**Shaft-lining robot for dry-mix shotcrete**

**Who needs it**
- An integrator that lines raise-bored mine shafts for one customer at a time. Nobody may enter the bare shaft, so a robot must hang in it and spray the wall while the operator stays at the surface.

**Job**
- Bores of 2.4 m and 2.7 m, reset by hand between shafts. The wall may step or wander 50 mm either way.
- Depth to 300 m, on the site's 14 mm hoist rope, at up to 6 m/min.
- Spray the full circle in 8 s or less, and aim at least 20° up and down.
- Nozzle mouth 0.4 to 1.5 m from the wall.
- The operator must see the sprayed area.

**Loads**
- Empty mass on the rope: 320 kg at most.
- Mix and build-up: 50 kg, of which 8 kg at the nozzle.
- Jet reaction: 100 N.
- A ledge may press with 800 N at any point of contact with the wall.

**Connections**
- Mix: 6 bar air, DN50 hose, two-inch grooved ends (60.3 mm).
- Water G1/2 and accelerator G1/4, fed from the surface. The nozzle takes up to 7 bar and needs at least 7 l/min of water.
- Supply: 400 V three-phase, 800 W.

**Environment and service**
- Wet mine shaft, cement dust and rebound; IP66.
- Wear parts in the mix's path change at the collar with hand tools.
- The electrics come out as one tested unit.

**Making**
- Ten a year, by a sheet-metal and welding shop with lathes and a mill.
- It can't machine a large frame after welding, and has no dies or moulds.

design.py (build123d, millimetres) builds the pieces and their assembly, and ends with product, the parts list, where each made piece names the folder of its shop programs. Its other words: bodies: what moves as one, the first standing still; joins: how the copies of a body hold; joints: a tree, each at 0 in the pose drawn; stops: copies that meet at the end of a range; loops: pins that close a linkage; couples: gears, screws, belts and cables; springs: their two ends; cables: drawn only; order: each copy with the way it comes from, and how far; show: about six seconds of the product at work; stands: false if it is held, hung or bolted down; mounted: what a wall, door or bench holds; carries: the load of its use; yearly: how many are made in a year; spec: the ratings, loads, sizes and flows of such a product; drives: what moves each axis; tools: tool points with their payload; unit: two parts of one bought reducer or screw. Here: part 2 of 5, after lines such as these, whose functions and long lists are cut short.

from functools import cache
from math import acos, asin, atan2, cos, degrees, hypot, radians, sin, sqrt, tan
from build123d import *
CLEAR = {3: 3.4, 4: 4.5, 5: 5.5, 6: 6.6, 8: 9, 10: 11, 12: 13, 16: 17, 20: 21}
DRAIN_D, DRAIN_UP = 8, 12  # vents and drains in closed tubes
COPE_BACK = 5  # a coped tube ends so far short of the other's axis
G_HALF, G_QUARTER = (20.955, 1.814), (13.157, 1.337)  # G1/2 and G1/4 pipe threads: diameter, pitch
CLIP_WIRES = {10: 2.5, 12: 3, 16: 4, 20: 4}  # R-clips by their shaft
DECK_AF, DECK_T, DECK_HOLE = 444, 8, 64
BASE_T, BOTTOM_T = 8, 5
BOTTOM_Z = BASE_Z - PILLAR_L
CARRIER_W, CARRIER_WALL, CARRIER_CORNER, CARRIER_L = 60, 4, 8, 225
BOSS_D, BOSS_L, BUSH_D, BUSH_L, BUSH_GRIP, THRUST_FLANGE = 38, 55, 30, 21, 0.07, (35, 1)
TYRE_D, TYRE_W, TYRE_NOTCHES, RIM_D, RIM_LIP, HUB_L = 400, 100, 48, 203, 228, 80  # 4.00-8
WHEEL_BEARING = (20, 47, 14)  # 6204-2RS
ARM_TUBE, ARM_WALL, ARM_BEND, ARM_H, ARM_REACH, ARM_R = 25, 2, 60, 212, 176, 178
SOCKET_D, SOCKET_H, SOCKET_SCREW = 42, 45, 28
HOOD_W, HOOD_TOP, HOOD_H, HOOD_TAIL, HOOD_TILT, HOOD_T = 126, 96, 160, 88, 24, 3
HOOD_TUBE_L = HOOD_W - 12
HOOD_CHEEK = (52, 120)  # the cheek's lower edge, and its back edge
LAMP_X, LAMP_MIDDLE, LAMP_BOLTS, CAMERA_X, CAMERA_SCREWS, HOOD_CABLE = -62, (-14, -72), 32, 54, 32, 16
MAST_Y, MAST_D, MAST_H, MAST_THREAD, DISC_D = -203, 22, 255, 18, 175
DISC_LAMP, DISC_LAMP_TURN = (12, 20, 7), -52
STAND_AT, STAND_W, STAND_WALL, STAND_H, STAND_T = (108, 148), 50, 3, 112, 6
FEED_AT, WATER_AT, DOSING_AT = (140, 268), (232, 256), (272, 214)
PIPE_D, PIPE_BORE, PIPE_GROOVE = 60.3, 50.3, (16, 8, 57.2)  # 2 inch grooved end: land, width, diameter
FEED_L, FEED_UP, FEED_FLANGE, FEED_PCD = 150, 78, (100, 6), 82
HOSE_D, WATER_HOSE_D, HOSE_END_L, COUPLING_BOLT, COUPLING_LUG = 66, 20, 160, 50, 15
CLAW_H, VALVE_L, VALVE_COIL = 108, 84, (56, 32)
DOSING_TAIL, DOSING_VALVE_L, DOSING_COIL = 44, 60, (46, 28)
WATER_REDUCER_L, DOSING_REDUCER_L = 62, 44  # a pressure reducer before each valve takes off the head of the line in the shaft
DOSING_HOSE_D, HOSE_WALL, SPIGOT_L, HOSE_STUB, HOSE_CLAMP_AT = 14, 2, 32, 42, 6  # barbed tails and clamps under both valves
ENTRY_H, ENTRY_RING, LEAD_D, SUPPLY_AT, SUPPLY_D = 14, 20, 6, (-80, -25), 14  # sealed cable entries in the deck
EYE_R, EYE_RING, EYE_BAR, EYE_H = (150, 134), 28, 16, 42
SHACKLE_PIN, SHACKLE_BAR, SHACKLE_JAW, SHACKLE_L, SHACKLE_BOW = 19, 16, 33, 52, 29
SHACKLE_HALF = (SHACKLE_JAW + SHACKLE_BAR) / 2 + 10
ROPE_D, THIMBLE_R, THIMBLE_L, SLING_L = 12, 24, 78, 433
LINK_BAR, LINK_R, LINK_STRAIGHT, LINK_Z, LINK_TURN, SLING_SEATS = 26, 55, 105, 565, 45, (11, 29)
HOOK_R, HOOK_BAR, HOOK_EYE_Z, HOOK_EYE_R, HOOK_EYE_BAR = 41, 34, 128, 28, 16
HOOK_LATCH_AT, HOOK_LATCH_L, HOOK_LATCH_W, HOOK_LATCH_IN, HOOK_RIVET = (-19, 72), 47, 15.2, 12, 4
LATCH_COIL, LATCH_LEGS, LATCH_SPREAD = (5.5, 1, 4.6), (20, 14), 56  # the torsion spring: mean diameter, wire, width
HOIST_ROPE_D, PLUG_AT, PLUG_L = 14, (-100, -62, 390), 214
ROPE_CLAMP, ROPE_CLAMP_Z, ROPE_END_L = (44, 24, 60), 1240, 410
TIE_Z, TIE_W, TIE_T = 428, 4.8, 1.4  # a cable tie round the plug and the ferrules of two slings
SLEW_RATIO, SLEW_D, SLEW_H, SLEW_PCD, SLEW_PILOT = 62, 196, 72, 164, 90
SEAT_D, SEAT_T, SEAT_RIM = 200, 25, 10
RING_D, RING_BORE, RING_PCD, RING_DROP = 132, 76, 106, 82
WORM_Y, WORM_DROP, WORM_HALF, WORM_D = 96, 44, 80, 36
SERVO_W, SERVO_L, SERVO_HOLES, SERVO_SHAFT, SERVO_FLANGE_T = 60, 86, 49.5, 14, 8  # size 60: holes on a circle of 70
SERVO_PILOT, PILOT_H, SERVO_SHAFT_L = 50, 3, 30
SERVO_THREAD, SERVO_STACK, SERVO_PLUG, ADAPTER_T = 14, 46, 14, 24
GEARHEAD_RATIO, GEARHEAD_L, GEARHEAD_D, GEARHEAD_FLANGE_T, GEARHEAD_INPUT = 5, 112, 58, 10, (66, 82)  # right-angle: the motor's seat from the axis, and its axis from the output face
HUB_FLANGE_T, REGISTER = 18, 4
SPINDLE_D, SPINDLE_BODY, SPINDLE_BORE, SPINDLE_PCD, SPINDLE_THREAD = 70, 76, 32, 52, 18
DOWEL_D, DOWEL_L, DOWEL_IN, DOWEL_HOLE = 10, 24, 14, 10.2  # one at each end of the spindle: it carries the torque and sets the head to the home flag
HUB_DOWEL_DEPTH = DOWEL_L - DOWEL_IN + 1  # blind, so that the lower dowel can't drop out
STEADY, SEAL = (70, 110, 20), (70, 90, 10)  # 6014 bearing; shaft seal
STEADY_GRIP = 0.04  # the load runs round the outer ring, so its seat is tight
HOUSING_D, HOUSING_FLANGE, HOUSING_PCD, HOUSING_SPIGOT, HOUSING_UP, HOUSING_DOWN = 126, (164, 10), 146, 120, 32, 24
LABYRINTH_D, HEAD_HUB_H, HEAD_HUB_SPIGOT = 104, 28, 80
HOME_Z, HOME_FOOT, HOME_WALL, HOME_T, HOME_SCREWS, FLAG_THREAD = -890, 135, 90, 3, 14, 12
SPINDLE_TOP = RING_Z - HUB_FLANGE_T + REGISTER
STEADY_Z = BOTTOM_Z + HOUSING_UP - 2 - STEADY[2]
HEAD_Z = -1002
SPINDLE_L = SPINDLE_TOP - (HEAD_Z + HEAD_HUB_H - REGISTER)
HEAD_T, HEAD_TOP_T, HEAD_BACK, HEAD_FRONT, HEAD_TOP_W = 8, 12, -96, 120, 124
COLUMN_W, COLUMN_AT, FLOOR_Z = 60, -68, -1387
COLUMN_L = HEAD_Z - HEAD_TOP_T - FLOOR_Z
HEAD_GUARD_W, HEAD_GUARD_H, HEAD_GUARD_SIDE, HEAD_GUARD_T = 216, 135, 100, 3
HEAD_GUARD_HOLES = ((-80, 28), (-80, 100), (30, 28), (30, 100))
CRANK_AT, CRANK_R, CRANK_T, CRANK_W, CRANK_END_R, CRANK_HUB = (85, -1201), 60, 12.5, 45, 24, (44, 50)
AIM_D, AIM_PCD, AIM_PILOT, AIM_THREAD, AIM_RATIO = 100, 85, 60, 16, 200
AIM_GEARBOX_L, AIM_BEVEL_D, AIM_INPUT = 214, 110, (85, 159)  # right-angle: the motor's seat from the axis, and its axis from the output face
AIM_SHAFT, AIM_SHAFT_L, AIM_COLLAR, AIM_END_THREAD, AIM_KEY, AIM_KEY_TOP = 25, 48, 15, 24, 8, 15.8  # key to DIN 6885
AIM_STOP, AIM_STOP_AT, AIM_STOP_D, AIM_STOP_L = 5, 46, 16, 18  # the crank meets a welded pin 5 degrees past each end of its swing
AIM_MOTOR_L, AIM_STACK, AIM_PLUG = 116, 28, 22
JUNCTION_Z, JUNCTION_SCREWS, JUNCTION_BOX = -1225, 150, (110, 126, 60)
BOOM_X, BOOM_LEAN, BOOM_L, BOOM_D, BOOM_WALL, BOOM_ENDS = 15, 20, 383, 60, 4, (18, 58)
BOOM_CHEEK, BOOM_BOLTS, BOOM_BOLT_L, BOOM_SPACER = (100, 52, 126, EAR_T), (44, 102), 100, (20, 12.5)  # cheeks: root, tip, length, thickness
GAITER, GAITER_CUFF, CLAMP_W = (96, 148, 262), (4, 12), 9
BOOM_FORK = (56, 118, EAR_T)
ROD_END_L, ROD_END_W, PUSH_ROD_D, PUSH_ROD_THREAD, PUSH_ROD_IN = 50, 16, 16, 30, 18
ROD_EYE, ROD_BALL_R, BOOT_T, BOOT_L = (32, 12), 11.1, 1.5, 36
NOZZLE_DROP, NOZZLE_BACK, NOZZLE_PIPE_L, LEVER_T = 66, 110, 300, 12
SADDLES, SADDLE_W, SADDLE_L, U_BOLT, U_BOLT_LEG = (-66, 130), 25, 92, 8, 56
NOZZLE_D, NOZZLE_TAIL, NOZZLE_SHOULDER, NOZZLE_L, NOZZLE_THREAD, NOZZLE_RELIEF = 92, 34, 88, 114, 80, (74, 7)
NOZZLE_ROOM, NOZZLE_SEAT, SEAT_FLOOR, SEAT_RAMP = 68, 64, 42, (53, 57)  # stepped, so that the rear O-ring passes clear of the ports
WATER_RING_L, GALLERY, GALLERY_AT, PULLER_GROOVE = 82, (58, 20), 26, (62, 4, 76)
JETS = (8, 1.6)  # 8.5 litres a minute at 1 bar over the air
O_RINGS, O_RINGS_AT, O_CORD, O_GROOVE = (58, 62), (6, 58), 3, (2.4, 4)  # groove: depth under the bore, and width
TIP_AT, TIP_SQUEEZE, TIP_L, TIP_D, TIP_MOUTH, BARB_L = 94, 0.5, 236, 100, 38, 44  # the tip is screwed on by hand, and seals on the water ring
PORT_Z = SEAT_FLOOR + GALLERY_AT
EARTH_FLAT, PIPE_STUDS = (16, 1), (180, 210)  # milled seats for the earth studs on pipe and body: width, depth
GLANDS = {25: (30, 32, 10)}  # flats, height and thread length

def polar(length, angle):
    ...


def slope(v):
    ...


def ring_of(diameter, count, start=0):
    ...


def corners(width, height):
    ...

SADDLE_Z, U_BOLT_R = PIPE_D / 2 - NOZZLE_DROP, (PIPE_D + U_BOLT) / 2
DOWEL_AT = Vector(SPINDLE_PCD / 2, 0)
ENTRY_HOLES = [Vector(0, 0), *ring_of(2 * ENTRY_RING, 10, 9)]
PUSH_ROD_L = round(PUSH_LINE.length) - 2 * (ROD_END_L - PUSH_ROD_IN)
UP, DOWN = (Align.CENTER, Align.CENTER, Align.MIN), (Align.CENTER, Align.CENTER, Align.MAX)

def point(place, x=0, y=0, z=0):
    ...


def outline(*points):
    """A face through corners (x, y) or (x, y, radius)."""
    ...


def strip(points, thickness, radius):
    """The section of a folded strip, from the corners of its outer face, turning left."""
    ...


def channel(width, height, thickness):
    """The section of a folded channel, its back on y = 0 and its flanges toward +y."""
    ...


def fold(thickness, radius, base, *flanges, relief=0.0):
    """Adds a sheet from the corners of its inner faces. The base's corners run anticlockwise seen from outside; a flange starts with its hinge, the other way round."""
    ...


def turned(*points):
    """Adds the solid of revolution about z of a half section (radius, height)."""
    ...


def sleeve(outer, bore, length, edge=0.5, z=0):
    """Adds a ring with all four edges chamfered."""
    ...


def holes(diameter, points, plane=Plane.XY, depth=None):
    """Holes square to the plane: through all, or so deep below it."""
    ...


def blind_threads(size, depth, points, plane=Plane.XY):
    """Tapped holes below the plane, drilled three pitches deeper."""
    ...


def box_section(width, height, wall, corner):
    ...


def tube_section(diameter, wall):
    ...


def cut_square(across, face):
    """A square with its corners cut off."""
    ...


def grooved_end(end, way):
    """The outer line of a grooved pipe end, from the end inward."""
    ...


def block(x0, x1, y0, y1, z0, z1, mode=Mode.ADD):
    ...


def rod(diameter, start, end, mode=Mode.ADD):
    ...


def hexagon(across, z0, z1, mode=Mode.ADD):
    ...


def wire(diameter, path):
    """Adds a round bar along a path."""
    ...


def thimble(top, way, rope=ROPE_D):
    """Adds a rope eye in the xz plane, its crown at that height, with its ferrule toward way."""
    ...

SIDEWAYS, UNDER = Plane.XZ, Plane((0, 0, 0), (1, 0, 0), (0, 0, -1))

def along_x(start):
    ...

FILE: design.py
@cache
def make_rim():
    """Two pressed halves, four bolts and a hub with both bearing seats."""
    bead, lip, hub, (_, seat, width) = RIM_D / 2, RIM_LIP / 2, HUB_L / 2, WHEEL_BEARING
    half = [(19, hub - width), (seat / 2 - 0.01, hub - width), (seat / 2 - 0.01, hub), (27, hub), (27, 14), (40, 2), (86, 2), (bead - 4, 12), (bead - 3, 35), (lip, 37), (lip, 32), (bead, 32)]
    with BuildPart() as rim:
        turned(*half, *((r, -z) for r, z in half[::-1]))
        for p in ring_of(130, 4, 45):
            extrude(Pos(p) * outline(*ring_of(15, 6)), 9, both=True)
        rod(9, (88, 0, 4), (72, 0, 36))  # valve
    return rim.part


@cache
def make_r_clip(shaft, sprung=False):
    """Its straight leg lies on y, through the shaft, and its hump presses on the shaft. Clips that are drawn to set the legs have their tail sprung open."""
    out = (shaft + CLIP_WIRES[shaft]) / 2
    hump = (1 - 0.15 / out) / cos(radians(25))
    waist = hump - 1.5 * tan(radians(25))
    tail = ((hump - 0.2, 0.43), (1 - 0.2 / out, -1), (1.7, -3)) if sprung else ((hump, 0), (waist, -1.5), (1.1, -3))
    with BuildPart() as clip:
        with BuildLine() as path:
            FilletPolyline(*((x * out, y * out) for x, y in ((0, -3.3), (0, 5.3), (3, 5.3), (waist, 1.5), *tail)), radius=out)
        wire(CLIP_WIRES[shaft], path.wire())
    return clip.part


# ---------------------------------------------------------------- deck fittings
@cache
def make_arm_socket():
    with BuildPart() as socket:
        sleeve(SOCKET_D, ARM_TUBE + 0.4, SOCKET_H, 1)
        holes(8, [(0, SOCKET_SCREW)], Plane.YZ.offset(SOCKET_D / 2), SOCKET_D / 2)
    return socket.part


@cache
def make_lamp_arm():
    with BuildPart() as arm:
        with BuildLine(SIDEWAYS) as path:
            FilletPolyline((0, 0), (0, ARM_H), (ARM_REACH - COPE_BACK, ARM_H), radius=ARM_BEND)
        sweep(tube_section(ARM_TUBE, ARM_WALL), path.wire())
        holes(ARM_TUBE, [(ARM_REACH, ARM_H)], SIDEWAYS)
    return arm.part


@cache
def make_hood_tube():
    with BuildPart() as tube:
        extrude(tube_section(ARM_TUBE, ARM_WALL), HOOD_TUBE_L / 2, both=True)
    return tube.part


@cache
def make_tube_plug():
    r, head = ARM_TUBE / 2 - ARM_WALL + 0.05, ARM_TUBE / 2 - 0.3
    with BuildPart() as plug:
        turned((0, 4), (head - 2, 4), (head, 2), (head, 0), (r, 0), (r, -10), (r - 1, -12), (r - 2.5, -12), (r - 2.5, 1), (0, 1))
    return plug.part


@cache
def make_hood():
    """The inside of its roof lies on z = 0; the tail carries the lamp."""
    y, x, (low, back) = HOOD_W / 2 - HOOD_T, HOOD_TOP, HOOD_CHEEK
    cheek = lambda y: [(x, y, -HOOD_H), (x, y, -0.5), (8, y, -0.5), (8, y, -back), (x - low, y, -HOOD_H)]
    left = cheek(-y)
    with BuildPart() as hood:
        fold(HOOD_T, HOOD_T, [(x, -y, -HOOD_H), (x, y, -HOOD_H), (x, y, 0), (x, -y, 0)], [(x, -y, 0), (x, y, 0), (-HOOD_TAIL, y, 0), (-HOOD_TAIL, -y, 0)],
             [cheek(y)[1], cheek(y)[0], *cheek(y)[:1:-1]], left, relief=6)
        holes(CLEAR[6], [(LAMP_X, -LAMP_BOLTS), (LAMP_X, LAMP_BOLTS)])
        holes(CLEAR[5], [(CAMERA_X, -CAMERA_SCREWS), (CAMERA_X, CAMERA_SCREWS)])
        holes(HOOD_CABLE, [(CAMERA_X, 0)])
    return hood.part


@cache
def make_camera():
    with BuildPart() as camera:
        extrude(outline(*((p.X, p.Y, 10) for p in corners(56, 84))), -12)
        turned((0, -12), (16, -12), (16, -24), (33, -34), (33, -124), (28, -124), (28, -118), (12, -118), (12, -121), (0, -122))
        rod(13, (0, 0, 0), (0, 0, 10))
        holes(5, [(0, -CAMERA_SCREWS), (0, CAMERA_SCREWS)], depth=11)
    return camera.part


@cache
def make_floodlight():
    """Finned case in a yoke; it shines along -z."""
    x, z = LAMP_MIDDLE
    with BuildPart() as lamp:
        with BuildSketch(Plane.XY.offset(z - 24)):
            with Locations((x, 0)):
                RectangleRounded(108, 112, 14)
        extrude(amount=22)
        extrude(Pos(x, 0, z - 2) * outline(*((p.X, p.Y, 12) for p in corners(98, 102))), 26, taper=20)
        for y in range(-36, 37, 12):
            block(x - 42, x + 42, y - 1.5, y + 1.5, z - 2, z + 34)
        block(x - 46, x + 46, -48, 48, z - 22, z - 19, Mode.SUBTRACT)
        block(x - 43, x + 43, -45, 45, z - 24, z - 22, Mode.SUBTRACT)  # bezel
        extrude(Plane((-14, 0, 0), (0, -1, 0), (1, 0, 0)) * channel(118, 20 - z, 3), 26)
        rod(14, (x + 12, -64, z - 12), (x + 12, 64, z - 12))
        for y in (-LAMP_BOLTS, LAMP_BOLTS):
            rod(13, (0, y, 0), (0, y, -11))
        holes(6, [(0, -LAMP_BOLTS), (0, LAMP_BOLTS)], depth=11)
    return lamp.part


@cache
def make_floodlight_lens():
    x, z = LAMP_MIDDLE
    with BuildPart() as lens:
        block(x - 46, x + 46, -48, 48, z - 22, z - 19)
    return lens.part


@cache
def make_mast():
    r = MAST_D / 2
    with BuildPart() as mast:
        turned((0, 0), (r - 1, 0), (r, 1), (r, MAST_H - 1), (r - 1, MAST_H), (0, MAST_H))
        for end in (UNDER, Plane.XY.offset(MAST_H)):
            blind_threads(8, MAST_THREAD, [(0, 0)], end)
    return mast.part


@cache
def make_access_point():
    r = DISC_D / 2
    with BuildPart() as disc:
        with BuildSketch(Plane.XZ):
            with BuildLine():
                Polyline((0, 34), (0, -12), (4, -12), (4, 0), (r - 22, 0), (r, 12), (r, 16))
                ThreePointArc((r, 16), (r / 2, 29.5), (0, 34))
            make_face()
        revolve(axis=Axis.Z)
    return disc.part


@cache
def make_access_point_lamp():
    depth, width, height = DISC_LAMP
    with BuildPart() as lens:
        block(DISC_D / 2 - depth, DISC_D / 2 - 1, -width / 2, width / 2, 15, 15 + height)
        add(make_access_point(), mode=Mode.SUBTRACT)
    return lens.part


@cache
def make_hose_stand():
    with BuildPart() as stand:
        extrude(box_section(STAND_W, STAND_W, STAND_WALL, 2 * STAND_WALL), STAND_H)
        holes(DRAIN_D, [(0, DRAIN_UP)], SIDEWAYS)
    return stand.part


@cache
def make_hose_plate():
    (x, y), (feed_x, feed_y) = STAND_AT, FEED_AT
    with BuildPart() as plate:
        extrude(outline((x - 34, y - 34, 8), (x + 50, y - 34, 8), (298, 180, 10), (298, feed_y + 34, 10), (feed_x, feed_y + 56, 30), (x - 34, feed_y + 20, 30)), STAND_T)
        holes(PIPE_D + 1, [FEED_AT])
        holes(CLEAR[8], [Vector(*FEED_AT) + p for p in ring_of(FEED_PCD, 4)])
        holes(21.5, [WATER_AT])
        holes(14, [DOSING_AT])
    return plate.part


@cache
def make_feed_pipe():
    b = PIPE_BORE / 2
    with BuildPart() as pipe:
        turned((b, 0), *grooved_end(0, 1), *grooved_end(FEED_L, -1)[::-1], (b, FEED_L))
    return pipe.part


@cache
def make_feed_flange():
    """The pipe wears, and is changed with it."""
    with BuildPart() as flange:
        Cylinder(FEED_FLANGE[0] / 2, FEED_FLANGE[1], align=UP)
        holes(PIPE_D + 0.2, [(0, 0)])
        holes(CLEAR[8], ring_of(FEED_PCD, 4))
    return flange.part


@cache
def make_hose_end():
    """Grooved tail with its swaged ferrule."""
    b = PIPE_BORE / 2
    with BuildPart() as end:
        turned((b, 0), *grooved_end(0, 1), (PIPE_D / 2, 34), (36, 34), (39, 38), (39, HOSE_END_L), (HOSE_D / 2 + 0.5, HOSE_END_L), (HOSE_D / 2 + 0.5, 50), (b, 50))
    return end.part


@cache
def make_swivel_hose_end():
    """Lets the hose turn with the head instead of twisting; its turning half is drawn with the fixed one."""
    with BuildPart() as end:
        add(make_hose_end())
        sleeve(92, 70, 44, 2, 36)
    return end.part


@cache
def make_coupling_half():
    """Its keys lie in the grooves of both pipe ends."""
    land, width, root = PIPE_GROOVE
    half = [(PIPE_D / 2 + 0.05, land), (root / 2 + 0.05, land), (root / 2 + 0.05, land + width - 1), (38, land + width - 1), (44, 12)]
    with BuildPart() as part:
        turned(*half, *((r, -z) for r, z in half[::-1]))
        for way in (-1, 1):
            block(way * 36, way * (COUPLING_BOLT + 12), 0, COUPLING_LUG, -12, 12)
            rod(21, (way * COUPLING_BOLT, COUPLING_LUG, 0), (way * COUPLING_BOLT, 60, 0), Mode.SUBTRACT)
        split(bisect_by=Plane.XZ, keep=Keep.BOTTOM)
        holes(CLEAR[10], [(-COUPLING_BOLT, 0), (COUPLING_BOLT, 0)], SIDEWAYS)
    return part.part


@cache
def make_claw_coupling():
    r = G_HALF[0] / 2
    with BuildPart() as claw:
        turned((6.5, -12), (r, -12), (r, 0), (15, 0), (22, 6), (22, 34), (13, 40), (13, 78), (17, 78), (17, 94), (10, 94), (10, CLAW_H), (6.5, CLAW_H))
        for way in (-1, 1):
            block(way * 20, way * 30, -9, 9, 10, 30)
            block(way * 14, way * 28, -5, 5, 81, 91)
    return claw.part


@cache
def make_water_reducer():
    """The stem under the claw coupling. Its piston and spring are left out."""
    r = G_HALF[0] / 2
    with BuildPart() as reducer:
        turned((0, -22), (r, -22), (r, 0), (15, 0), (15, WATER_REDUCER_L), (0, WATER_REDUCER_L))
        hexagon(32, 0, 12)
        holes(G_HALF[0], [(0, 0)], Plane.XY.offset(WATER_REDUCER_L), 14)
        holes(13, [(0, 0)])
    return reducer.part


@cache
def make_water_valve():
    with BuildPart() as valve:
        turned((0, 0), (16, 0), (16, -VALVE_L), (0, -VALVE_L))
        rod(28, (0, 0, -VALVE_COIL[1]), (0, VALVE_COIL[0], -VALVE_COIL[1]))  # coil
        block(-18, 18, -18, 24, -50, -74)  # flow meter
        for end in (Plane.XY, UNDER.offset(VALVE_L)):
            holes(G_HALF[0], [(0, 0)], end, 18)
        holes(13, [(0, 0)])
    return valve.part


def spigot(place, hose):
    """Adds a collar and a barbed spigot for that hose, along the place's z."""
    r = hose / 2 - HOSE_WALL
    barbs = [p for z in (SPIGOT_L - 15, SPIGOT_L - 10, SPIGOT_L - 5) for p in ((r, z), (r + 0.4, z))]
    revolve(place * (Plane.XZ * outline((0, -6), (hose / 2, -6), (hose / 2, 0), (r, 0), *barbs, (r - 0.5, SPIGOT_L), (0, SPIGOT_L))), Axis(place))


WATER_SPIGOT, DOSING_SPIGOT = Pos(16, 0, 17) * Rot(0, 90, 0), Pos(0, 0, 10)


@cache
def make_water_hose_tail():
    """An elbow, so that the leg under it can rise."""
    with BuildPart() as tail:
        rod(G_HALF[0], (0, 0, -14), (0, 0, 0))
        hexagon(24, 0, 28)
        spigot(WATER_SPIGOT, WATER_HOSE_D)
        room_for((13, -14, 24))
        rod(12, (0, 0, WATER_SPIGOT.position.Z), point(WATER_SPIGOT, z=SPIGOT_L), Mode.SUBTRACT)
    return tail.part


@cache
def make_dosing_hose_tail():
    with BuildPart() as tail:
        rod(G_QUARTER[0], (0, 0, -10), (0, 0, 0))
        hexagon(17, 0, 7)
        spigot(DOSING_SPIGOT, DOSING_HOSE_D)
        holes(6, [(0, 0)])
    return tail.part


@cache
def make_hose(diameter):
    """The end that sits on its tail; it goes on as one of the cables."""
    with BuildPart() as hose:
        extrude(tube_section(diameter, HOSE_WALL), HOSE_STUB)
    return hose.part


@cache
def make_dosing_bulkhead():
    r = G_QUARTER[0] / 2
    with BuildPart() as union:
        turned((3, -17), (r, -17), (r, 0), (8, 0), (8, 22), (5, 22), (5, DOSING_TAIL), (3, DOSING_TAIL))
        hexagon(19, 0, 8)
        holes(6, [(0, 0)])
    return union.part


@cache
def make_dosing_reducer():
    """Its piston and spring are left out."""
    r = G_QUARTER[0] / 2
    with BuildPart() as reducer:
        turned((0, 0), (11, 0), (11, -DOSING_REDUCER_L), (r, -DOSING_REDUCER_L), (r, -DOSING_REDUCER_L - 11), (0, -DOSING_REDUCER_L - 11))
        hexagon(24, -12, 0)
        holes(G_QUARTER[0], [(0, 0)], Plane.XY, 13)
        holes(6, [(0, 0)])
    return reducer.part


@cache
def make_dosing_valve():
    with BuildPart() as valve:
        turned((0, 0), (12, 0), (12, -DOSING_VALVE_L), (0, -DOSING_VALVE_L))
        rod(22, (0, 0, -DOSING_COIL[1]), (DOSING_COIL[0], 0, -DOSING_COIL[1]))  # coil
        for end in (Plane.XY, UNDER.offset(DOSING_VALVE_L)):
            holes(G_QUARTER[0], [(0, 0)], end, 13)
        holes(6, [(0, 0)])
    return valve.part


@cache
def make_deck_entry():
    """It parts, so that leads go in with their plugs on, and seals round each of them."""
    r = DECK_HOLE / 2 - 0.5
    with BuildPart() as entry:
        turned((0, ENTRY_H), (r - 3, ENTRY_H), (r + 6, ENTRY_H - 5), (r + 6, 0), (r, 0), (r, -DECK_T - 10), (0, -DECK_T - 10))
        holes(LEAD_D, ENTRY_HOLES)
    return entry.part


@cache
def make_gland_nut(size):
    with BuildPart() as nut:
        hexagon(round(1.2 * size), 0, 6)
        holes(size, [(0, 0)])
    return nut.part


@cache
def make_deck_gland():
    """Its saddle clamp takes a pull on the supply lead into the deck."""
    top = GLANDS[25][1]
    with BuildPart() as gland:
        add(make_gland(25, SUPPLY_D))
        block(-19, 19, -10, 10, top - 1, top + 10)
        for x in (-14, 14):
            rod(7, (x, -13, top + 4.5), (x, 12, top + 4.5))
        holes(SUPPLY_D, [(0, 0)])
    return gland.part


@cache
def make_grommet(hole, plate):
    r = hole / 2
    with BuildPart() as grommet:
        turned((r - 3, 3), (r + 5, 3), (r + 5, 0), (r, 0), (r, -plate), (r + 2, -plate), (r, -plate - 3), (r - 3, -plate - 3))
    return grommet.part


# ---------------------------------------------------------------- rigging
@cache
def make_eye_bolt():
    with BuildPart() as eye:
        turned((0, -36), (10, -36), (10, 0), (21, 0), (21, 8), (12, 17), (0, 17))
        with Locations((0, 0, EYE_H)):
            Torus(EYE_RING, EYE_BAR / 2, rotation=(90, 0, 0))
    return eye.part


@cache
def make_shackle():
    """About its pin, which lies on y."""
    y = (SHACKLE_JAW + SHACKLE_BAR) / 2
    with BuildPart() as shackle:
        with BuildLine(Plane.YZ) as path:
            bow = CenterArc((0, SHACKLE_L), SHACKLE_BOW, -6, 192)
            for end in (0, 1):
                Line(bow @ end, bow @ end + (bow % end) * (36 if end else -36))
        wire(SHACKLE_BAR, path.wire())
        for way in (-1, 1):
            rod(2 * SHACKLE_PIN + 2, (0, way * SHACKLE_JAW / 2, 0), (0, way * (y + 10), 0))
        rod(SHACKLE_PIN, (0, 0, 0), (0, 50, 0), Mode.SUBTRACT)
        rod(SHACKLE_PIN + 0.6, (0, 0, 0), (0, -50, 0), Mode.SUBTRACT)
    return shackle.part


@cache
def make_shackle_pin():
    with BuildPart() as pin:
        turned((0, -2 * SHACKLE_HALF), (SHACKLE_PIN / 2, -2 * SHACKLE_HALF), (SHACKLE_PIN / 2, 0), (13, 0), (13, 5), (0, 5))
        rod(22, (0, -4, 13), (0, 4, 13))
        holes(7, [(0, 15)], SIDEWAYS)
    return pin.part


@cache
def make_sling():
    """Between the crowns of its two eyes."""
    with BuildPart() as sling:
        thimble(0, 1)
        thimble(SLING_L, -1)
        rod(ROPE_D, (0, 0, THIMBLE_L + 60), (0, 0, SLING_L - THIMBLE_L - 60))
    return sling.part


@cache
def make_master_link():
    with BuildPart() as link:
        for z, turn in ((LINK_STRAIGHT, 0), (0, 180)):
            with BuildLine(SIDEWAYS) as arc:
                CenterArc((0, z), LINK_R, turn, 180)
            wire(LINK_BAR, arc.wire())
        for x in (-LINK_R, LINK_R):
            rod(LINK_BAR, (x, 0, 0), (x, 0, LINK_STRAIGHT))
    return link.part


@cache
def make_hook():
    """About the middle of its bowl."""
    ring = lambda d, at, way: Face(Wire.make_circle(d / 2, Plane(at, (0, 1, 0), way)))
    start = polar(HOOK_R, 35)
    with BuildPart() as hook:
        revolve(ring(HOOK_BAR, (-HOOK_R, 0, 0), (0, 0, 1)), Axis((0, 0, 0), (0, -1, 0)), 215)
        loft([ring(HOOK_BAR, (-HOOK_R, 0, 0), (0, 0, 1)), ring(24, (-HOOK_R - 3, 0, 16), (-0.3, 0, 1)), ring(12, (-HOOK_R - 11, 0, 32), (-0.5, 0, 1))])
        loft([ring(HOOK_BAR, (start.X, 0, start.Y), (-start.Y, 0, start.X)), ring(31, (15, 0, 46), (-0.65, 0, 0.75)), ring(27, (3, 0, 66), (-0.25, 0, 1)), ring(26, (0, 0, 82), (0, 0, 1))])
        turned((0, 82), (20, 82), (22, 86), (22, 104), (12, 110), (0, 110))  # swivel
        with Locations((0, 0, HOOK_EYE_Z)):
            Torus(HOOK_EYE_R, HOOK_EYE_BAR / 2, rotation=(90, 0, 0))
        x, z = HOOK_LATCH_AT
        for way in (-1, 1):
            block(x - 5, 0, way * (LATCH_COIL[2] / 2 + 0.3), way * (HOOK_LATCH_IN / 2 - 0.3), z - 5, z + 6)
        holes(HOOK_RIVET + 0.1, [HOOK_LATCH_AT], SIDEWAYS)
    return hook.part


@cache
def make_hook_latch_spring():
    """Wound round the rivet, with one leg along x in the latch and the other on the hook's neck; its coils are drawn as a ring."""
    coil, wire_d, width = LATCH_COIL
    with BuildPart() as spring:
        extrude(tube_section(coil + wire_d + 0.1, wire_d + 0.1), width)
        for side, way, length, z in ((90, -1, LATCH_LEGS[0], 0.7), (-90 - LATCH_SPREAD, -LATCH_SPREAD, LATCH_LEGS[1], width - 0.7)):
            root = polar(coil / 2, side) + Vector(0, 0, z)
            rod(wire_d, root, root + polar(length, way))
    return spring.part


@cache
def make_hook_latch():
    """From its rivet along x."""
    y = HOOK_LATCH_IN / 2
    with BuildPart() as latch:
        extrude(SIDEWAYS * outline((-5, -5, 4), (HOOK_LATCH_L, -3), (HOOK_LATCH_L, 3), (-5, 5, 4)), HOOK_LATCH_W / 2, both=True)
        block(-6, 14, -y, y, -6, 6, Mode.SUBTRACT)
        block(14, 28, -y, y, -2.8, 6, Mode.SUBTRACT)
        holes(HOOK_RIVET + 0.1, [(0, 0)], SIDEWAYS)
    return latch.part


@cache
def make_rope_eye():
    with BuildPart() as eye:
        thimble(0, 1, HOIST_ROPE_D)
        rod(HOIST_ROPE_D, (0, 0, THIMBLE_R + THIMBLE_L), (0, 0, ROPE_END_L))
    return eye.part


@cache
def make_rope_clamp():
    """Two plates and their bolts, round the hoist rope; the lines from the surface are tied above it."""
    width, depth, height = ROPE_CLAMP
    with BuildPart() as clamp:
        extrude(SIDEWAYS * outline(*((p.X, p.Y, 12) for p in corners(width, height))), depth / 2, both=True)
        for p in corners(width - 17, height / 2):
            extrude(SIDEWAYS * (Pos(p) * outline(*ring_of(14, 6))), depth / 2 + 6, both=True)
        holes(HOIST_ROPE_D, [(0, 0)])
    return clamp.part


@cache
def make_supply_plug():
    """Plug and coupler, mated, with the coupler's lid swung open."""
    with BuildPart() as plug:
        turned((0, 0), (14, 0), (17, 22), (27, 34), (29, 78), (37, 80), (37, 100), (31, 104), (27, 178), (19, 190), (17, PLUG_L), (0, PLUG_L))
        rod(68, (-40, 0, 78), (-52, 0, 80))
        block(-48, -24, -10, 10, 96, 114)
    return plug.part


@cache
def make_plug_tie():
    """About the deck's middle, drawn tight."""
    rounds = [(Vector(*PLUG_AT[:2]), 27.3)]
    for sling in (SLINGS[3], SLINGS[2]):
        axis = Axis(TOP.inverse() * sling)
        middle, lean = axis.position + axis.direction * ((TIE_Z - axis.position.Z) / axis.direction.Z), acos(axis.direction.Z)
        rounds.append((Vector(middle.X, middle.Y), (1.25 * ROPE_D + 1) / cos(lean) + TIE_W / 2 * tan(lean)))
    with BuildPart() as band:
        with BuildSketch():
            for grow, mode in ((TIE_T, Mode.ADD), (0, Mode.SUBTRACT)):
                tangents = []
                for (a, ra), (b, rb) in zip(rounds, [*rounds[1:], rounds[0]]):
                    side = slope(b - a) - degrees(acos((ra - rb) / (b - a).length))
                    tangents += [a + polar(ra + grow, side), b + polar(rb + grow, side)]
                    with Locations(a):
                        Circle(ra + grow, mode=mode)
                add(outline(*tangents), mode=mode)
        extrude(amount=TIE_W / 2, both=True)
        x, y = PLUG_AT[0], PLUG_AT[1] - rounds[0][1]
        block(x - 4, x + 4, y - 6, y - 0.5, -4, 4)
    return band.part


# ---------------------------------------------------------------- slewing drive and spindle
@cache
def make_seat_ring():
    """A true seat for the slewing drive under the welded plate. Its rim stands above the plate, and keeps water out of the bore."""
    r, b, pilot, spigot, top = SEAT_D / 2, RING_BORE / 2, SLEW_PILOT / 2, SLEW_PILOT / 2 - 0.3, SEAT_T + BASE_T + SEAT_RIM
    with BuildPart() as ring:
        turned((pilot + 0.5, 0), (r - 1, 0), (r, 1), (r, SEAT_T - 1), (r - 1, SEAT_T), (spigot, SEAT_T), (spigot, top - 1), (spigot - 1, top), (b + 1, top), (b, top - 1), (b, 6), (pilot, 6), (pilot, 0.5))
        holes(CLEAR[10], ring_of(SLEW_PCD, 8, 22.5))
    return ring.part

@cache
def make_slew_housing():
    """Its seat lies on z = 0."""
    r = SLEW_D / 2
    with BuildPart() as housing:
        turned((RING_BORE / 2, 5), (SLEW_PILOT / 2 - 0.1, 5), (SLEW_PILOT / 2 - 0.1, 0), (r, 0), (r, -22), (r - 10, -26), (r - 10, -SLEW_H), (RING_D / 2, -SLEW_H), (RING_D / 2, -18), (RING_BORE / 2, -18))
        rod(70, (-WORM_HALF, WORM_Y, -WORM_DROP), (WORM_HALF, WORM_Y, -WORM_DROP))
        block(WORM_HALF - 14, WORM_HALF, WORM_Y - 33, WORM_Y + 33, -WORM_DROP - 33, 33 - WORM_DROP)
        turned_room = [(0, -18), (RING_D / 2, -18), (RING_D / 2, -30), (WORM_Y - WORM_D / 2, -30), (WORM_Y - WORM_D / 2, -58), (RING_D / 2, -58), (RING_D / 2, -90), (0, -90)]
        revolve(Plane.XZ * outline(*turned_room), Axis.Z, mode=Mode.SUBTRACT)
        rod(WORM_D, (12 - WORM_HALF, WORM_Y, -WORM_DROP), (WORM_HALF - 12, WORM_Y, -WORM_DROP), Mode.SUBTRACT)
        rod(28, (0, WORM_Y, -WORM_DROP), (WORM_HALF, WORM_Y, -WORM_DROP), Mode.SUBTRACT)
        holes(SERVO_PILOT, [(WORM_Y, -WORM_DROP)], along_x(WORM_HALF), PILOT_H + 0.5)
        holes(10, ring_of(SLEW_PCD, 8, 22.5), depth=20)
        holes(5, [(WORM_Y + p.X, p.Y - WORM_DROP) for p in corners(SERVO_HOLES, SERVO_HOLES)], along_x(WORM_HALF), 13)
    return housing.part


@cache
def make_slew_ring():
    r, wheel = RING_D / 2 - 0.05, WORM_Y - WORM_D / 2 - 0.1
    with BuildPart() as ring:
        turned((RING_BORE / 2, -18.1), (r, -18.1), (r, -30.05), (wheel, -30.05), (wheel, -57.95), (r, -57.95), (r, -RING_DROP), (RING_BORE / 2, -RING_DROP))
        holes(10, ring_of(RING_PCD, 6), UNDER.offset(RING_DROP), 22)
    return ring.part


@cache
def make_slew_worm():
    """Along z, with a keyed bore for the gearhead."""
    r, half = WORM_D / 2 - 0.05, WORM_HALF - 12.05
    with BuildPart() as worm:
        turned((0, -half), (r, -half), (r, half), (13.95, half), (13.95, WORM_HALF - 4), (0, WORM_HALF - 4))
        keyed_bore(SERVO_SHAFT, 5, WORM_HALF - 32, WORM_HALF)
    return worm.part


def room_for(*steps):
    """Hollows a unit for its rotor: (diameter, from, to) along z."""
    for diameter, z0, z1 in steps:
        rod(diameter, (0, 0, z0), (0, 0, z1), Mode.SUBTRACT)


def keyed_bore(diameter, key, z0, z1):
    room_for((diameter, z0, z1))
    block(0, diameter / 2 + 0.45 * key, -key / 2, key / 2, z0, z1, Mode.SUBTRACT)


def keyed_end(diameter, key, length):
    """Adds a shaft end with its key, below z = 0."""
    rod(diameter - 0.02, (0, 0, -length), (0, 0, 0))
    block(0, diameter / 2 + 0.4 * key, 0.01 - key / 2, key / 2 - 0.01, 1 - length, -3)


def servo_flange():
    return outline(*((p.X, p.Y, 6) for p in corners(SERVO_W + 2, SERVO_W + 2)))


def motor_seat(reach, along, way):
    """The place of the motor on a right-angle gearbox, on its +x (1) or -x (-1) side."""
    return Pos(way * reach, 0, along) * Rot(0, 90 * way, 0)


def motor_adapter(seat, neck, reach):
    """Adds a gearbox's neck and its tapped flange for a size 60 motor."""
    rod(neck, point(seat, z=-reach), point(seat, z=-ADAPTER_T))
    extrude(seat * servo_flange(), -ADAPTER_T)
    holes(5, corners(SERVO_HOLES, SERVO_HOLES), Plane(seat), SERVO_THREAD)


def pinion_room(seat, diameter, length):
    for size, start, end in ((SERVO_PILOT, 0, PILOT_H + 0.5), (24, 0, 34), (30, 34, 42), (diameter, 42, length)):
        rod(size, point(seat, z=-start), point(seat, z=-end), Mode.SUBTRACT)


def bevel_pinion(diameter, length):
    """Adds a hollow input shaft under the motor's seat, with its bearing drawn as a collar."""
    r = diameter / 2 - 0.1
    turned((0, -4), (11.95, -4), (11.95, -34.05), (14.95, -34.05), (14.95, -41.95), (r, -41.95), (r, 0.5 - length), (0, 0.5 - length))
    keyed_bore(SERVO_SHAFT, 5, -SERVO_SHAFT_L - 0.5, 0)


SLEW_SEAT, AIM_SEAT = motor_seat(*GEARHEAD_INPUT, 1), motor_seat(*AIM_INPUT, -1)
SLEW_PINION, AIM_PINION = (18, 56), (26, 66)


@cache
def make_slew_gearhead():
    """Output flange, planetary stage and bevel housing; the motor hangs under it."""
    wheel = GEARHEAD_INPUT[1] - SLEW_PINION[0] / 2
    with BuildPart() as housing:
        extrude(servo_flange(), GEARHEAD_FLANGE_T)
        Cylinder(GEARHEAD_D / 2, GEARHEAD_L, align=UP)
        Cylinder(SERVO_PILOT / 2 - 0.01, PILOT_H, align=DOWN)
        holes(CLEAR[5], corners(SERVO_HOLES, SERVO_HOLES), UNDER, GEARHEAD_FLANGE_T)
        motor_adapter(SLEW_SEAT, 36, GEARHEAD_INPUT[0])
        room_for((20, -PILOT_H, 24), (46, 24, 48), (14, 48, wheel - 8), (42, wheel - 8, wheel + 1))
        pinion_room(SLEW_SEAT, *SLEW_PINION)
    return housing.part


@cache
def make_slew_gearhead_shaft():
    """Output shaft and planet carrier; sun and bevel wheel are drawn with them."""
    wheel = GEARHEAD_INPUT[1] - SLEW_PINION[0] / 2
    with BuildPart() as shaft:
        turned((0, 0), (9.95, 0), (9.95, 24.05), (22.95, 24.05), (22.95, 47.95), (6.9, 47.95), (6.9, wheel - 7.9), (20.9, wheel - 7.9), (20.9, wheel), (0, wheel))
        keyed_end(SERVO_SHAFT, 5, SERVO_SHAFT_L)
    return shaft.part


@cache
def make_slew_gearhead_pinion():
    with BuildPart() as pinion:
        bevel_pinion(*SLEW_PINION)
    return pinion.part


def servo_case(length, stack, plug):
    """Adds the stator, encoder cap and sockets of a size 60 motor; its flange lies on z = 0."""
    extrude(servo_flange(), SERVO_FLANGE_T)
    rod(SERVO_PILOT - 0.02, (0, 0, -PILOT_H), (0, 0, 0))
    extrude(cut_square(SERVO_W, SERVO_W - 34), length - 20)
    rod(SERVO_W - 6, (0, 0, length - 20), (0, 0, length))
    block(-12, 12, -SERVO_W / 2 - plug, 0, 38, 66)
    holes(CLEAR[5], corners(SERVO_HOLES, SERVO_HOLES), UNDER, SERVO_FLANGE_T)
    room_for((20, -PILOT_H, 0), (15, 0, length - 8), (32, 14, 14 + stack), (36, length - 8, length - 5))


def servo_rotor(length, stack):
    """Adds shaft, magnets and encoder disc."""
    turned((0, 0), (7.45, 0), (7.45, 14.05), (15.6, 14.05), (15.6, 13.95 + stack), (7.45, 13.95 + stack), (7.45, length - 7), (17, length - 7), (17, length - 6), (0, length - 6))
    keyed_end(SERVO_SHAFT, 5, SERVO_SHAFT_L)


@cache
def make_slew_motor():
    with BuildPart() as motor:
        servo_case(SERVO_L, SERVO_STACK, SERVO_PLUG)
    return motor.part


@cache
def make_slew_motor_rotor():
    with BuildPart() as rotor:
        servo_rotor(SERVO_L, SERVO_STACK)
    return rotor.part


@cache
def make_spindle_flange():
    r, pilot, seat, t = RING_D / 2 - 2, RING_BORE / 2 - 0.03, SPINDLE_BODY / 2, HUB_FLANGE_T
    with BuildPart() as flange:
        turned((SPINDLE_BORE / 2, REGISTER), (seat, REGISTER), (seat, 0.5), (seat + 0.5, 0), (r - 1, 0), (r, 1), (r, t - 1), (r - 1, t), (pilot, t), (pilot, t + REGISTER - 1), (pilot - 1, t + REGISTER),
               (SPINDLE_BORE / 2 + 1, t + REGISTER), (SPINDLE_BORE / 2, t + REGISTER - 1))
        holes(CLEAR[10], ring_of(RING_PCD, 6))
        holes(CLEAR[8], ring_of(SPINDLE_PCD, 6, 30))
        holes(DOWEL_HOLE, [DOWEL_AT])
    return flange.part


@cache
def make_spindle():
    """From its lower end up."""
    b, r, body, top = SPINDLE_BORE / 2, SPINDLE_D / 2 - 0.01, SPINDLE_BODY / 2 - 0.03, SPINDLE_L
    foot = SPINDLE_TOP - SPINDLE_L
    shoulder = STEADY_Z + STEADY[2] + 1 - foot  # the steady bearing floats on the spindle; the slewing drive carries the weight
    with BuildPart() as spindle:
        turned((b + 1, 0), (r - 0.8, 0), (r, 1.5), (r, shoulder), (body, shoulder), (body, top - 1), (body - 1, top), (b + 1, top), (b, top - 1), (b, 1))
        for end in (UNDER, Plane.XY.offset(top)):
            blind_threads(8, SPINDLE_THREAD, ring_of(SPINDLE_PCD, 6, 30), end)
            holes(DOWEL_D, [DOWEL_AT], end, DOWEL_IN + 1)
            with Locations(end.location * Pos(DOWEL_AT) * Pos(0, 0, -DOWEL_IN - 1)):
                Cone(0, DOWEL_D / 2 - 0.1, (DOWEL_D / 2 - 0.1) / tan(radians(59)), align=DOWN, mode=Mode.SUBTRACT)
        blind_threads(8, FLAG_THREAD, [(0, HOME_Z - foot)], SIDEWAYS.offset(body))
    return spindle.part


@cache
def make_bearing_housing():
    """Its flange rests on z = 0: steady bearing above, lip seal and labyrinth below."""
    (flange, t), spigot, r = HOUSING_FLANGE, HOUSING_SPIGOT / 2, HOUSING_D / 2
    seat, floor, seal, mouth = (STEADY[1] - STEADY_GRIP) / 2, STEADY_Z - BOTTOM_Z, SEAL[1] / 2, -HOUSING_DOWN
    with BuildPart() as housing:
        turned((LABYRINTH_D / 2, mouth), (spigot - 1, mouth), (spigot, mouth + 1), (spigot, 0), (flange / 2, 0), (flange / 2, t - 1), (flange / 2 - 1, t), (r, t), (r, HOUSING_UP - 1), (r - 1, HOUSING_UP),
               (seat + 1, HOUSING_UP), (seat, HOUSING_UP - 1), (seat, floor), (seat - 5, floor), (seat - 5, floor - 2), (seal - 4, floor - 2), (seal - 4, SEAL[2] - 8), (seal, SEAL[2] - 8), (seal, -7), (seal + 1, -8), (LABYRINTH_D / 2, -8))
        holes(8, ring_of(HOUSING_PCD, 4, 45))
    return housing.part


@cache
def make_shaft_seal():
    bore, outer, width = SEAL
    with BuildPart() as seal:
        turned((bore / 2, 0), (outer / 2 + 0.1, 0), (outer / 2 + 0.1, width), (outer / 2 - 2, width), (outer / 2 - 2, 2), (bore / 2 + 3, 2), (bore / 2 + 2, 8), (bore / 2, 7))
    return seal.part


@cache
def make_home_bracket():
    with BuildPart() as bracket:
        extrude(Plane.YZ * strip([(-HOME_FOOT, 0), (-HOME_WALL, 0), (-HOME_WALL, HOME_Z - BOTTOM_Z + 18)], HOME_T, HOME_T), HOME_SCREWS + 11, both=True)
        holes(CLEAR[5], [(x, 12 - HOME_FOOT) for x in (-HOME_SCREWS, HOME_SCREWS)])
        holes(12.5, [(0, HOME_Z - BOTTOM_Z)], SIDEWAYS)
    return bracket.part


@cache
def make_home_switch():
    with BuildPart() as switch:
        turned((0, 0), (6, 0), (6, 62), (4, 62), (4, 70), (0, 70))
    return switch.part


# ---------------------------------------------------------------- head, arm and nozzle
@cache
def make_head_hub():
    r, seat, b, spigot, top = LABYRINTH_D / 2 - 1, SPINDLE_D / 2 + 0.04, SPINDLE_BORE / 2, HEAD_HUB_SPIGOT / 2 - 0.1, HEAD_HUB_H
    with BuildPart() as hub:
        turned((b + 1, -HEAD_TOP_T), (spigot - 1, -HEAD_TOP_T), (spigot, 1 - HEAD_TOP_T), (spigot, 0), (r, 0), (r, top - 1), (r - 1, top), (seat + 0.5, top), (seat, top - 0.5), (seat, top - REGISTER), (b, top - REGISTER), (b, 1 - HEAD_TOP_T))
        holes(CLEAR[8], ring_of(SPINDLE_PCD, 6, 30))
        holes(DOWEL_HOLE, [DOWEL_AT], Plane.XY.offset(top - REGISTER), HUB_DOWEL_DEPTH)
        with Locations(Pos(DOWEL_AT) * Pos(0, 0, top - REGISTER - HUB_DOWEL_DEPTH)):
            Cone(0, DOWEL_HOLE / 2, DOWEL_HOLE / 2 / tan(radians(59)), align=DOWN, mode=Mode.SUBTRACT)
    return hub.part


@cache
def make_cable_bush():
    """The cable turns freely in it, and spreads its twist over 530 mm."""
    r = SPINDLE_BORE / 2 + 0.1
    with BuildPart() as bush:
        turned((6.5, -3), (r + 2.4, -3), (r + 2.4, 0), (r, 0), (r, 10), (r - 1, 12), (6.5, 12))
    return bush.part


@cache
def make_head_top():
    with BuildPart() as plate:
        extrude(outline(*((x, y * HEAD_TOP_W / 2, 14) for x, y in ((HEAD_BACK - 12, -1), (HEAD_FRONT - 30, -1), (HEAD_FRONT - 30, 1), (HEAD_BACK - 12, 1)))), HEAD_TOP_T)
        holes(HEAD_HUB_SPIGOT, [(0, 0)])
    return plate.part


@cache
def make_head_column():
    with BuildPart() as column:
        extrude(box_section(COLUMN_W, COLUMN_W, CARRIER_WALL, CARRIER_CORNER), COLUMN_L)
        holes(4, [(0, JUNCTION_Z - FLOOR_Z + way * JUNCTION_SCREWS / 2) for way in (-1, 1)], Plane((0, COLUMN_W / 2, 0), (-1, 0, 0), (0, 1, 0)), CARRIER_WALL + 1)
        holes(DRAIN_D, [(0, DRAIN_UP)], Plane.YZ)
    return column.part


@cache
def make_motor_plate():
    """About the crank's axis."""
    x, z = CRANK_AT
    back, top, foot, edge = COLUMN_AT - x, HEAD_Z - HEAD_TOP_T - z, FLOOR_Z - z, AIM_D / 2 + 6
    with BuildPart() as plate:
        extrude(outline((back, top - 60), (back + 24, top - 60, 10), (edge, edge, 10), (edge, -edge - 6, 20), (16, -edge - 6, 10), (-20, foot), (back, foot)), HEAD_T)
        holes(AIM_PILOT + 0.3, [(0, 0)])
        holes(CLEAR[8], ring_of(AIM_PCD, 4, 45))
    return plate.part


@cache
def make_aim_stop():
    with BuildPart() as stop:
        Cylinder(AIM_STOP_D / 2, AIM_STOP_L, align=UP)
    return stop.part


@cache
def make_head_floor():
    y = HEAD_GUARD_W / 2 - HEAD_GUARD_T
    with BuildPart() as plate:
        extrude(outline((HEAD_BACK - 12, -y, 10), (HEAD_FRONT - 8, -y), (HEAD_FRONT, 8 - y), (HEAD_FRONT, y - 8), (HEAD_FRONT - 8, y), (HEAD_BACK - 12, y, 10)), HEAD_T)
        with BuildSketch():  # drains
            with Locations((5, -72), (5, 72)):
                SlotOverall(170, 36)
        extrude(amount=HEAD_T, mode=Mode.SUBTRACT)
    return plate.part


@cache
def make_head_guard():
    with BuildPart() as guard:
        extrude(Plane((HEAD_FRONT + HEAD_GUARD_T, 0, 0), (0, 1, 0), (0, 0, 1)) * channel(HEAD_GUARD_W, HEAD_GUARD_SIDE, HEAD_GUARD_T), HEAD_GUARD_H)
        holes(CLEAR[10], [(y, HEAD_GUARD_H - z) for y, z in HEAD_GUARD_HOLES], Plane.YZ)
    return guard.part


@cache
def make_aim_gearbox():
    """Planetary stages and the round bevel housing; its tapped output face lies on z = 0."""
    r, bevel, start, wheel = AIM_D / 2, AIM_BEVEL_D / 2, AIM_GEARBOX_L - AIM_BEVEL_D, AIM_INPUT[1] - AIM_PINION[0] / 2
    with BuildPart() as housing:
        turned((0, -PILOT_H), (AIM_PILOT / 2, -PILOT_H), (AIM_PILOT / 2, 0), (r, 0), (r, start), (bevel, start), (bevel, AIM_GEARBOX_L, 22), (0, AIM_GEARBOX_L))
        holes(8, ring_of(AIM_PCD, 4, 45), UNDER, AIM_THREAD)
        motor_adapter(AIM_SEAT, 54, AIM_INPUT[0])
        room_for((34, -PILOT_H, 30), (76, 30, start - 8), (20, start - 8, wheel - 14), (70, wheel - 14, wheel + 1))
        pinion_room(AIM_SEAT, *AIM_PINION)
    return housing.part


@cache
def make_aim_gearbox_pinion():
    with BuildPart() as pinion:
        bevel_pinion(*AIM_PINION)
    return pinion.part


@cache
def make_aim_motor():
    with BuildPart() as motor:
        servo_case(AIM_MOTOR_L, AIM_STACK, AIM_PLUG)
        room_for((42, 70, 74))  # brake
    return motor.part


@cache
def make_aim_motor_rotor():
    with BuildPart() as rotor:
        servo_rotor(AIM_MOTOR_L, AIM_STACK)
        rod(40, (0, 0, 70.2), (0, 0, 73.8))  # brake disc
    return rotor.part


@cache
def make_aim_gearbox_shaft():
    """The output shaft with its collar and centre thread; planet carriers and bevel wheel are drawn with it."""
    r, tip, carriers, wheel = AIM_SHAFT / 2 - 0.015, -AIM_COLLAR - AIM_SHAFT_L, AIM_GEARBOX_L - AIM_BEVEL_D - 8.05, AIM_INPUT[1] - AIM_PINION[0] / 2
    with BuildPart() as shaft:
        turned((0, tip), (r - 1, tip), (r, tip + 1), (r, -AIM_COLLAR), (16.95, -AIM_COLLAR), (16.95, 30.05), (37.95, 30.05), (37.95, carriers), (9.9, carriers), (9.9, wheel - 13.9),
               (34.9, wheel - 13.9), (34.9, wheel), (0, wheel))
        block(0, r + 3, 0.02 - AIM_KEY / 2, AIM_KEY / 2 - 0.02, tip + 1.5, -AIM_COLLAR - 1.5)
        holes(10, [(0, 0)], UNDER.offset(-tip), AIM_END_THREAD)
    return shaft.part


@cache
def make_crank():
    """The arm is set back, so that the push rod pulls at the middle of the hub."""
    with BuildPart() as crank:
        with BuildSketch():
            with Locations((CRANK_R / 2, 0)):
                SlotCenterToCenter(CRANK_R - 2, 2 * CRANK_END_R)
                Rectangle(3 * CRANK_R, CRANK_W, mode=Mode.INTERSECT)
        extrude(amount=CRANK_T)
        Cylinder(CRANK_HUB[0] / 2, CRANK_HUB[1], align=UP)
        holes(AIM_SHAFT, [(0, 0)])
        block(0, AIM_KEY_TOP, -AIM_KEY / 2, AIM_KEY / 2, 0, CRANK_HUB[1], Mode.SUBTRACT)
        holes(12, [(CRANK_R, 0)])
    return crank.part


@cache
def make_junction_box():
    with BuildPart() as box:
        extrude(outline(*((p.X, p.Y, 6) for p in corners(40, JUNCTION_SCREWS + 16))), 3)
        extrude(outline(*((p.X, p.Y, 8) for p in corners(*JUNCTION_BOX[:2]))), JUNCTION_BOX[2])
        holes(CLEAR[4], [(0, -JUNCTION_SCREWS / 2), (0, JUNCTION_SCREWS / 2)])
    return box.part


@cache
def make_push_rod():
    r, end = PUSH_ROD_D / 2, PUSH_ROD_L / 2
    half = [(0, end), (4.8, end), (6, end - 1.2), (6, end - PUSH_ROD_THREAD - 4), (r, end - PUSH_ROD_THREAD - 6)]
    with BuildPart() as part:
        turned(*half, *((x, -z) for x, z in half[::-1]))
    return part.part


def rod_end_shape(grow, length, mode=Mode.ADD):
    """A rod end's eye and shank, grown by so much."""
    (eye, width), neck = ROD_EYE, min(grow, 1)
    rod(eye + 2 * grow, (0, -width / 2 - grow, 0), (0, width / 2 + grow, 0), mode)
    revolve(Plane.XZ * outline((0, 12), (5.5 + neck, 12), (9 + neck, 24), (9 + neck, length), (0, length)), Axis.Z, mode=mode)


@cache
def make_rod_end():
    """About its ball, with the shank along z."""
    with BuildPart() as end:
        rod_end_shape(0, ROD_END_L)
        rod(19, (0, 0, ROD_END_L - 7), (0, 0, ROD_END_L))
        Sphere(ROD_BALL_R + 0.05, mode=Mode.SUBTRACT)
        holes(12, [(0, 0)], Plane.XY.offset(ROD_END_L), 24)
    return end.part


@cache
def make_rod_end_boot():
    """It covers the eye, and its lips lie on the ball."""
    with BuildPart() as boot:
        rod_end_shape(BOOT_T, BOOT_L)
        rod_end_shape(0, ROD_END_L, Mode.SUBTRACT)
        Sphere(ROD_BALL_R + 0.02, mode=Mode.SUBTRACT)
    return boot.part


@cache
def make_rod_end_ball():
    with BuildPart() as ball:
        Sphere(ROD_BALL_R)
        Box(30, 30, ROD_END_W, mode=Mode.INTERSECT)
        holes(12.05, [(0, 0)])
    return ball.part


@cache
def make_boom_cheek():
    """Its root is welded under the head's floor; y is the boom's axis."""
    root, tip, length, thickness = BOOM_CHEEK
    with BuildPart() as cheek:
        extrude(outline(polar(-root / 2, -BOOM_LEAN), polar(root / 2, -BOOM_LEAN), (tip / 2, length, 20), (-tip / 2, length, 20)), thickness)
        holes(12.3, [(0, z) for z in BOOM_BOLTS])
    return cheek.part


@cache
def make_boom_spacer():
    """Welded through the boom; the bolt clamps the cheeks on its ends, and the tube takes none of the preload."""
    with BuildPart() as spacer:
        sleeve(BOOM_SPACER[0] - 0.2, BOOM_SPACER[1], BOOM_D, 0.3)
    return spacer.part


@cache
def make_boom():
    with BuildPart() as boom:
        extrude(Plane.XY.offset(BOOM_ENDS[0]) * tube_section(BOOM_D, BOOM_WALL), BOOM_L - sum(BOOM_ENDS))
        holes(BOOM_SPACER[0], [(0, z) for z in BOOM_BOLTS], SIDEWAYS)
    return boom.part


@cache
def make_boom_fork():
    width, length, thickness = BOOM_FORK
    with BuildPart() as fork:
        with BuildSketch():
            add(outline((-width / 2, 0), (width / 2, 0), (14, -length, 4), (-14, -length, 4)))
            Circle(width / 2)
        extrude(amount=thickness)
        holes(12.3, [(0, 0)])
    return fork.part


@cache
def make_gaiter():
    """Corrugated rubber sleeve that sheds the rebound."""
    d, start, end = GAITER
    r, bore, cuff, land = d / 2, BOOM_D / 2 - 0.3, BOOM_D / 2 + GAITER_CUFF[0], GAITER_CUFF[1]
    ribs = [(r - 5 * (k % 2), start + 22 + (end - start - 44) * k / 12) for k in range(13)]
    with BuildPart() as gaiter:
        turned((bore, start), (cuff, start), (cuff, start + land), *ribs, (cuff, end - land), (cuff, end), (bore, end), (bore, end - 16), (r - 9, end - 26), (r - 9, start + 26), (bore, start + 16))
    return gaiter.part


@cache
def make_hose_clamp(diameter):
    """A worm-drive clamp, drawn tight."""
    r = diameter / 2 - 0.2
    with BuildPart() as clamp:
        extrude(tube_section(2 * r + 1.6, 0.8), CLAMP_W)
        block(r + 0.4, r + 9, -8, 8, 0, CLAMP_W)
        rod(7, (r + 5, 8, CLAMP_W / 2), (r + 5, 14, CLAMP_W / 2))
    return clamp.part


@cache
def make_nozzle_lever():
    """It stands on both saddles."""
    step, foot, (rear, front), half = SADDLE_Z + LEVER_T, SADDLE_Z + 2, SADDLES, SADDLE_W / 2 + 0.3
    with BuildPart() as lever:
        extrude(outline((rear - 8, step), (rear + half, step), (rear + half, foot), (front - half, foot), (front - half, step), (front + 8, step), (front + 8, step + 10), (CRANK_R + 8, 20, 20), (-24, 36, 26), (rear - 8, step + 10)), LEVER_T)
        holes(BOSS_D, [(0, 0)])
        holes(12, [(CRANK_R, 0)])
    return lever.part


@cache
def make_pipe_saddle():
    with BuildPart() as saddle:
        extrude(outline(*((p.X, p.Y, 4) for p in corners(SADDLE_W, SADDLE_L))), LEVER_T)
        holes(CLEAR[8], [(0, -U_BOLT_R), (0, U_BOLT_R)])
    return saddle.part


@cache
def make_u_bolt():
    """About the pipe's axis, which lies on x."""
    with BuildPart() as bolt:
        with BuildLine(Plane.YZ) as path:
            CenterArc((0, 0), U_BOLT_R, 180, 180)
        wire(U_BOLT, path.wire())
        for y in (-U_BOLT_R, U_BOLT_R):
            rod(U_BOLT, (0, y, 0), (0, y, U_BOLT_LEG))
    return bolt.part


def earth_flat(diameter, side, z):
    """Cuts a seat for an earth stud on the +y (1) or -y (-1) side of a round piece."""
    width, depth = EARTH_FLAT
    block(-diameter, diameter, side * (diameter / 2 - depth), side * diameter, z - width / 2, z + width / 2, Mode.SUBTRACT)


@cache
def make_nozzle_pipe():
    b = PIPE_BORE / 2
    with BuildPart() as pipe:
        turned((b, 0), *grooved_end(0, 1), *grooved_end(NOZZLE_PIPE_L, -1)[::-1], (b, NOZZLE_PIPE_L))
        for z in PIPE_STUDS:
            earth_flat(PIPE_D, -1, z)
    return pipe.part


@cache
def make_nozzle_body():
    """A grooved tail behind, and the tip's thread M80 x 4 in front."""
    r, b, room, seat, nose, relief = NOZZLE_D / 2, PIPE_BORE / 2, NOZZLE_ROOM / 2, NOZZLE_SEAT / 2, NOZZLE_THREAD / 2, NOZZLE_RELIEF[0] / 2
    shoulder, start = NOZZLE_SHOULDER, NOZZLE_SHOULDER + NOZZLE_RELIEF[1]
    with BuildPart() as body:
        turned((b, 0), *grooved_end(0, 1), (PIPE_D / 2, NOZZLE_TAIL), (r, NOZZLE_TAIL + 16), (r, shoulder - 1), (r - 1, shoulder), (relief, shoulder), (relief, start), (nose, start), (nose, NOZZLE_L - 2.5), (nose - 2.5, NOZZLE_L),
               (room + 1, NOZZLE_L), (room, NOZZLE_L - 2), (room, SEAT_RAMP[1]), (seat, SEAT_RAMP[0]), (seat, SEAT_FLOOR), (b, SEAT_FLOOR))
        holes(G_HALF[0], [(0, PORT_Z)], SIDEWAYS.offset(r), r)
        holes(G_QUARTER[0], [(0, PORT_Z)], along_x(r), r)
        earth_flat(NOZZLE_D, 1, PORT_Z)
    return body.part


@cache
def make_water_ring():
    """With the tip off, a screwdriver in its front groove levers it out."""
    rear, front, b, (deep, width), top = NOZZLE_SEAT / 2 - 0.1, NOZZLE_ROOM / 2 - 0.1, PIPE_BORE / 2, O_GROOVE, WATER_RING_L
    groove = lambda before, root, after, w, z: [(before, z - w / 2), (root, z - w / 2), (root, z + w / 2), (after, z + w / 2)]
    with BuildPart() as ring:
        turned((b, 0), (rear - 0.5, 0), (rear, 0.5), *groove(rear, NOZZLE_SEAT / 2 - deep, rear, width, O_RINGS_AT[0]), *groove(rear, GALLERY[0] / 2, front, GALLERY[1], GALLERY_AT),
               *groove(front, NOZZLE_ROOM / 2 - deep, front, width, O_RINGS_AT[1]), *groove(front, PULLER_GROOVE[0] / 2, front, *PULLER_GROOVE[1:]), (front, top - 0.5), (front - 0.5, top), (b, top))
        for k in range(JETS[0] // 2):
            holes(JETS[1], [(0, GALLERY_AT)], SIDEWAYS.rotated((0, 0, 360 * (k + 0.5) / JETS[0])))
    return ring.part


@cache
def make_nozzle_tip():
    """Ribbed nut, mixing chamber and mouth."""
    nut, r, mouth, floor = NOZZLE_THREAD / 2, TIP_D / 2, TIP_MOUTH / 2, SEAT_FLOOR + WATER_RING_L - TIP_AT - TIP_SQUEEZE
    with BuildPart() as tip:
        turned((nut, 0), (nut + 6, 0), (nut + 6, floor + 8, 6), (38, floor + 18, 10), (38, 80, 60), (r, 120, 60), (r, 176, 50), (mouth + 5, TIP_L), (mouth, TIP_L), (r - 9, 172, 40), (r - 9, 122, 50), (28, 80, 60), (PIPE_BORE / 2, floor), (nut, floor))
        with PolarLocations(nut + 6, 12):
            Box(4, 5, floor, align=UP)
    return tip.part


def elbow(thread, bore):
    """Adds a hose elbow: its thread points down from z = 0, its barb along x."""
    height = 0.9 * thread
    rod(thread, (0, 0, -12), (0, 0, 0))
    hexagon(thread + 3, 0, height + 0.45 * thread)
    rod(bore + 4, (0, 0, height), (BARB_L, 0, height))
    rod(bore + 11, (BARB_L - 22, 0, height), (BARB_L, 0, height))  # clamp
    rod(bore, (0, 0, -12), (0, 0, height + bore / 2 + 1), Mode.SUBTRACT)
    rod(bore - 1, (0, 0, height), (BARB_L, 0, height), Mode.SUBTRACT)


@cache
def make_water_elbow():
    with BuildPart() as part:
        elbow(G_HALF[0], 12)
    return part.part


@cache
def make_dosing_elbow():
    with BuildPart() as part:
        elbow(G_QUARTER[0], 6)
    return part.part
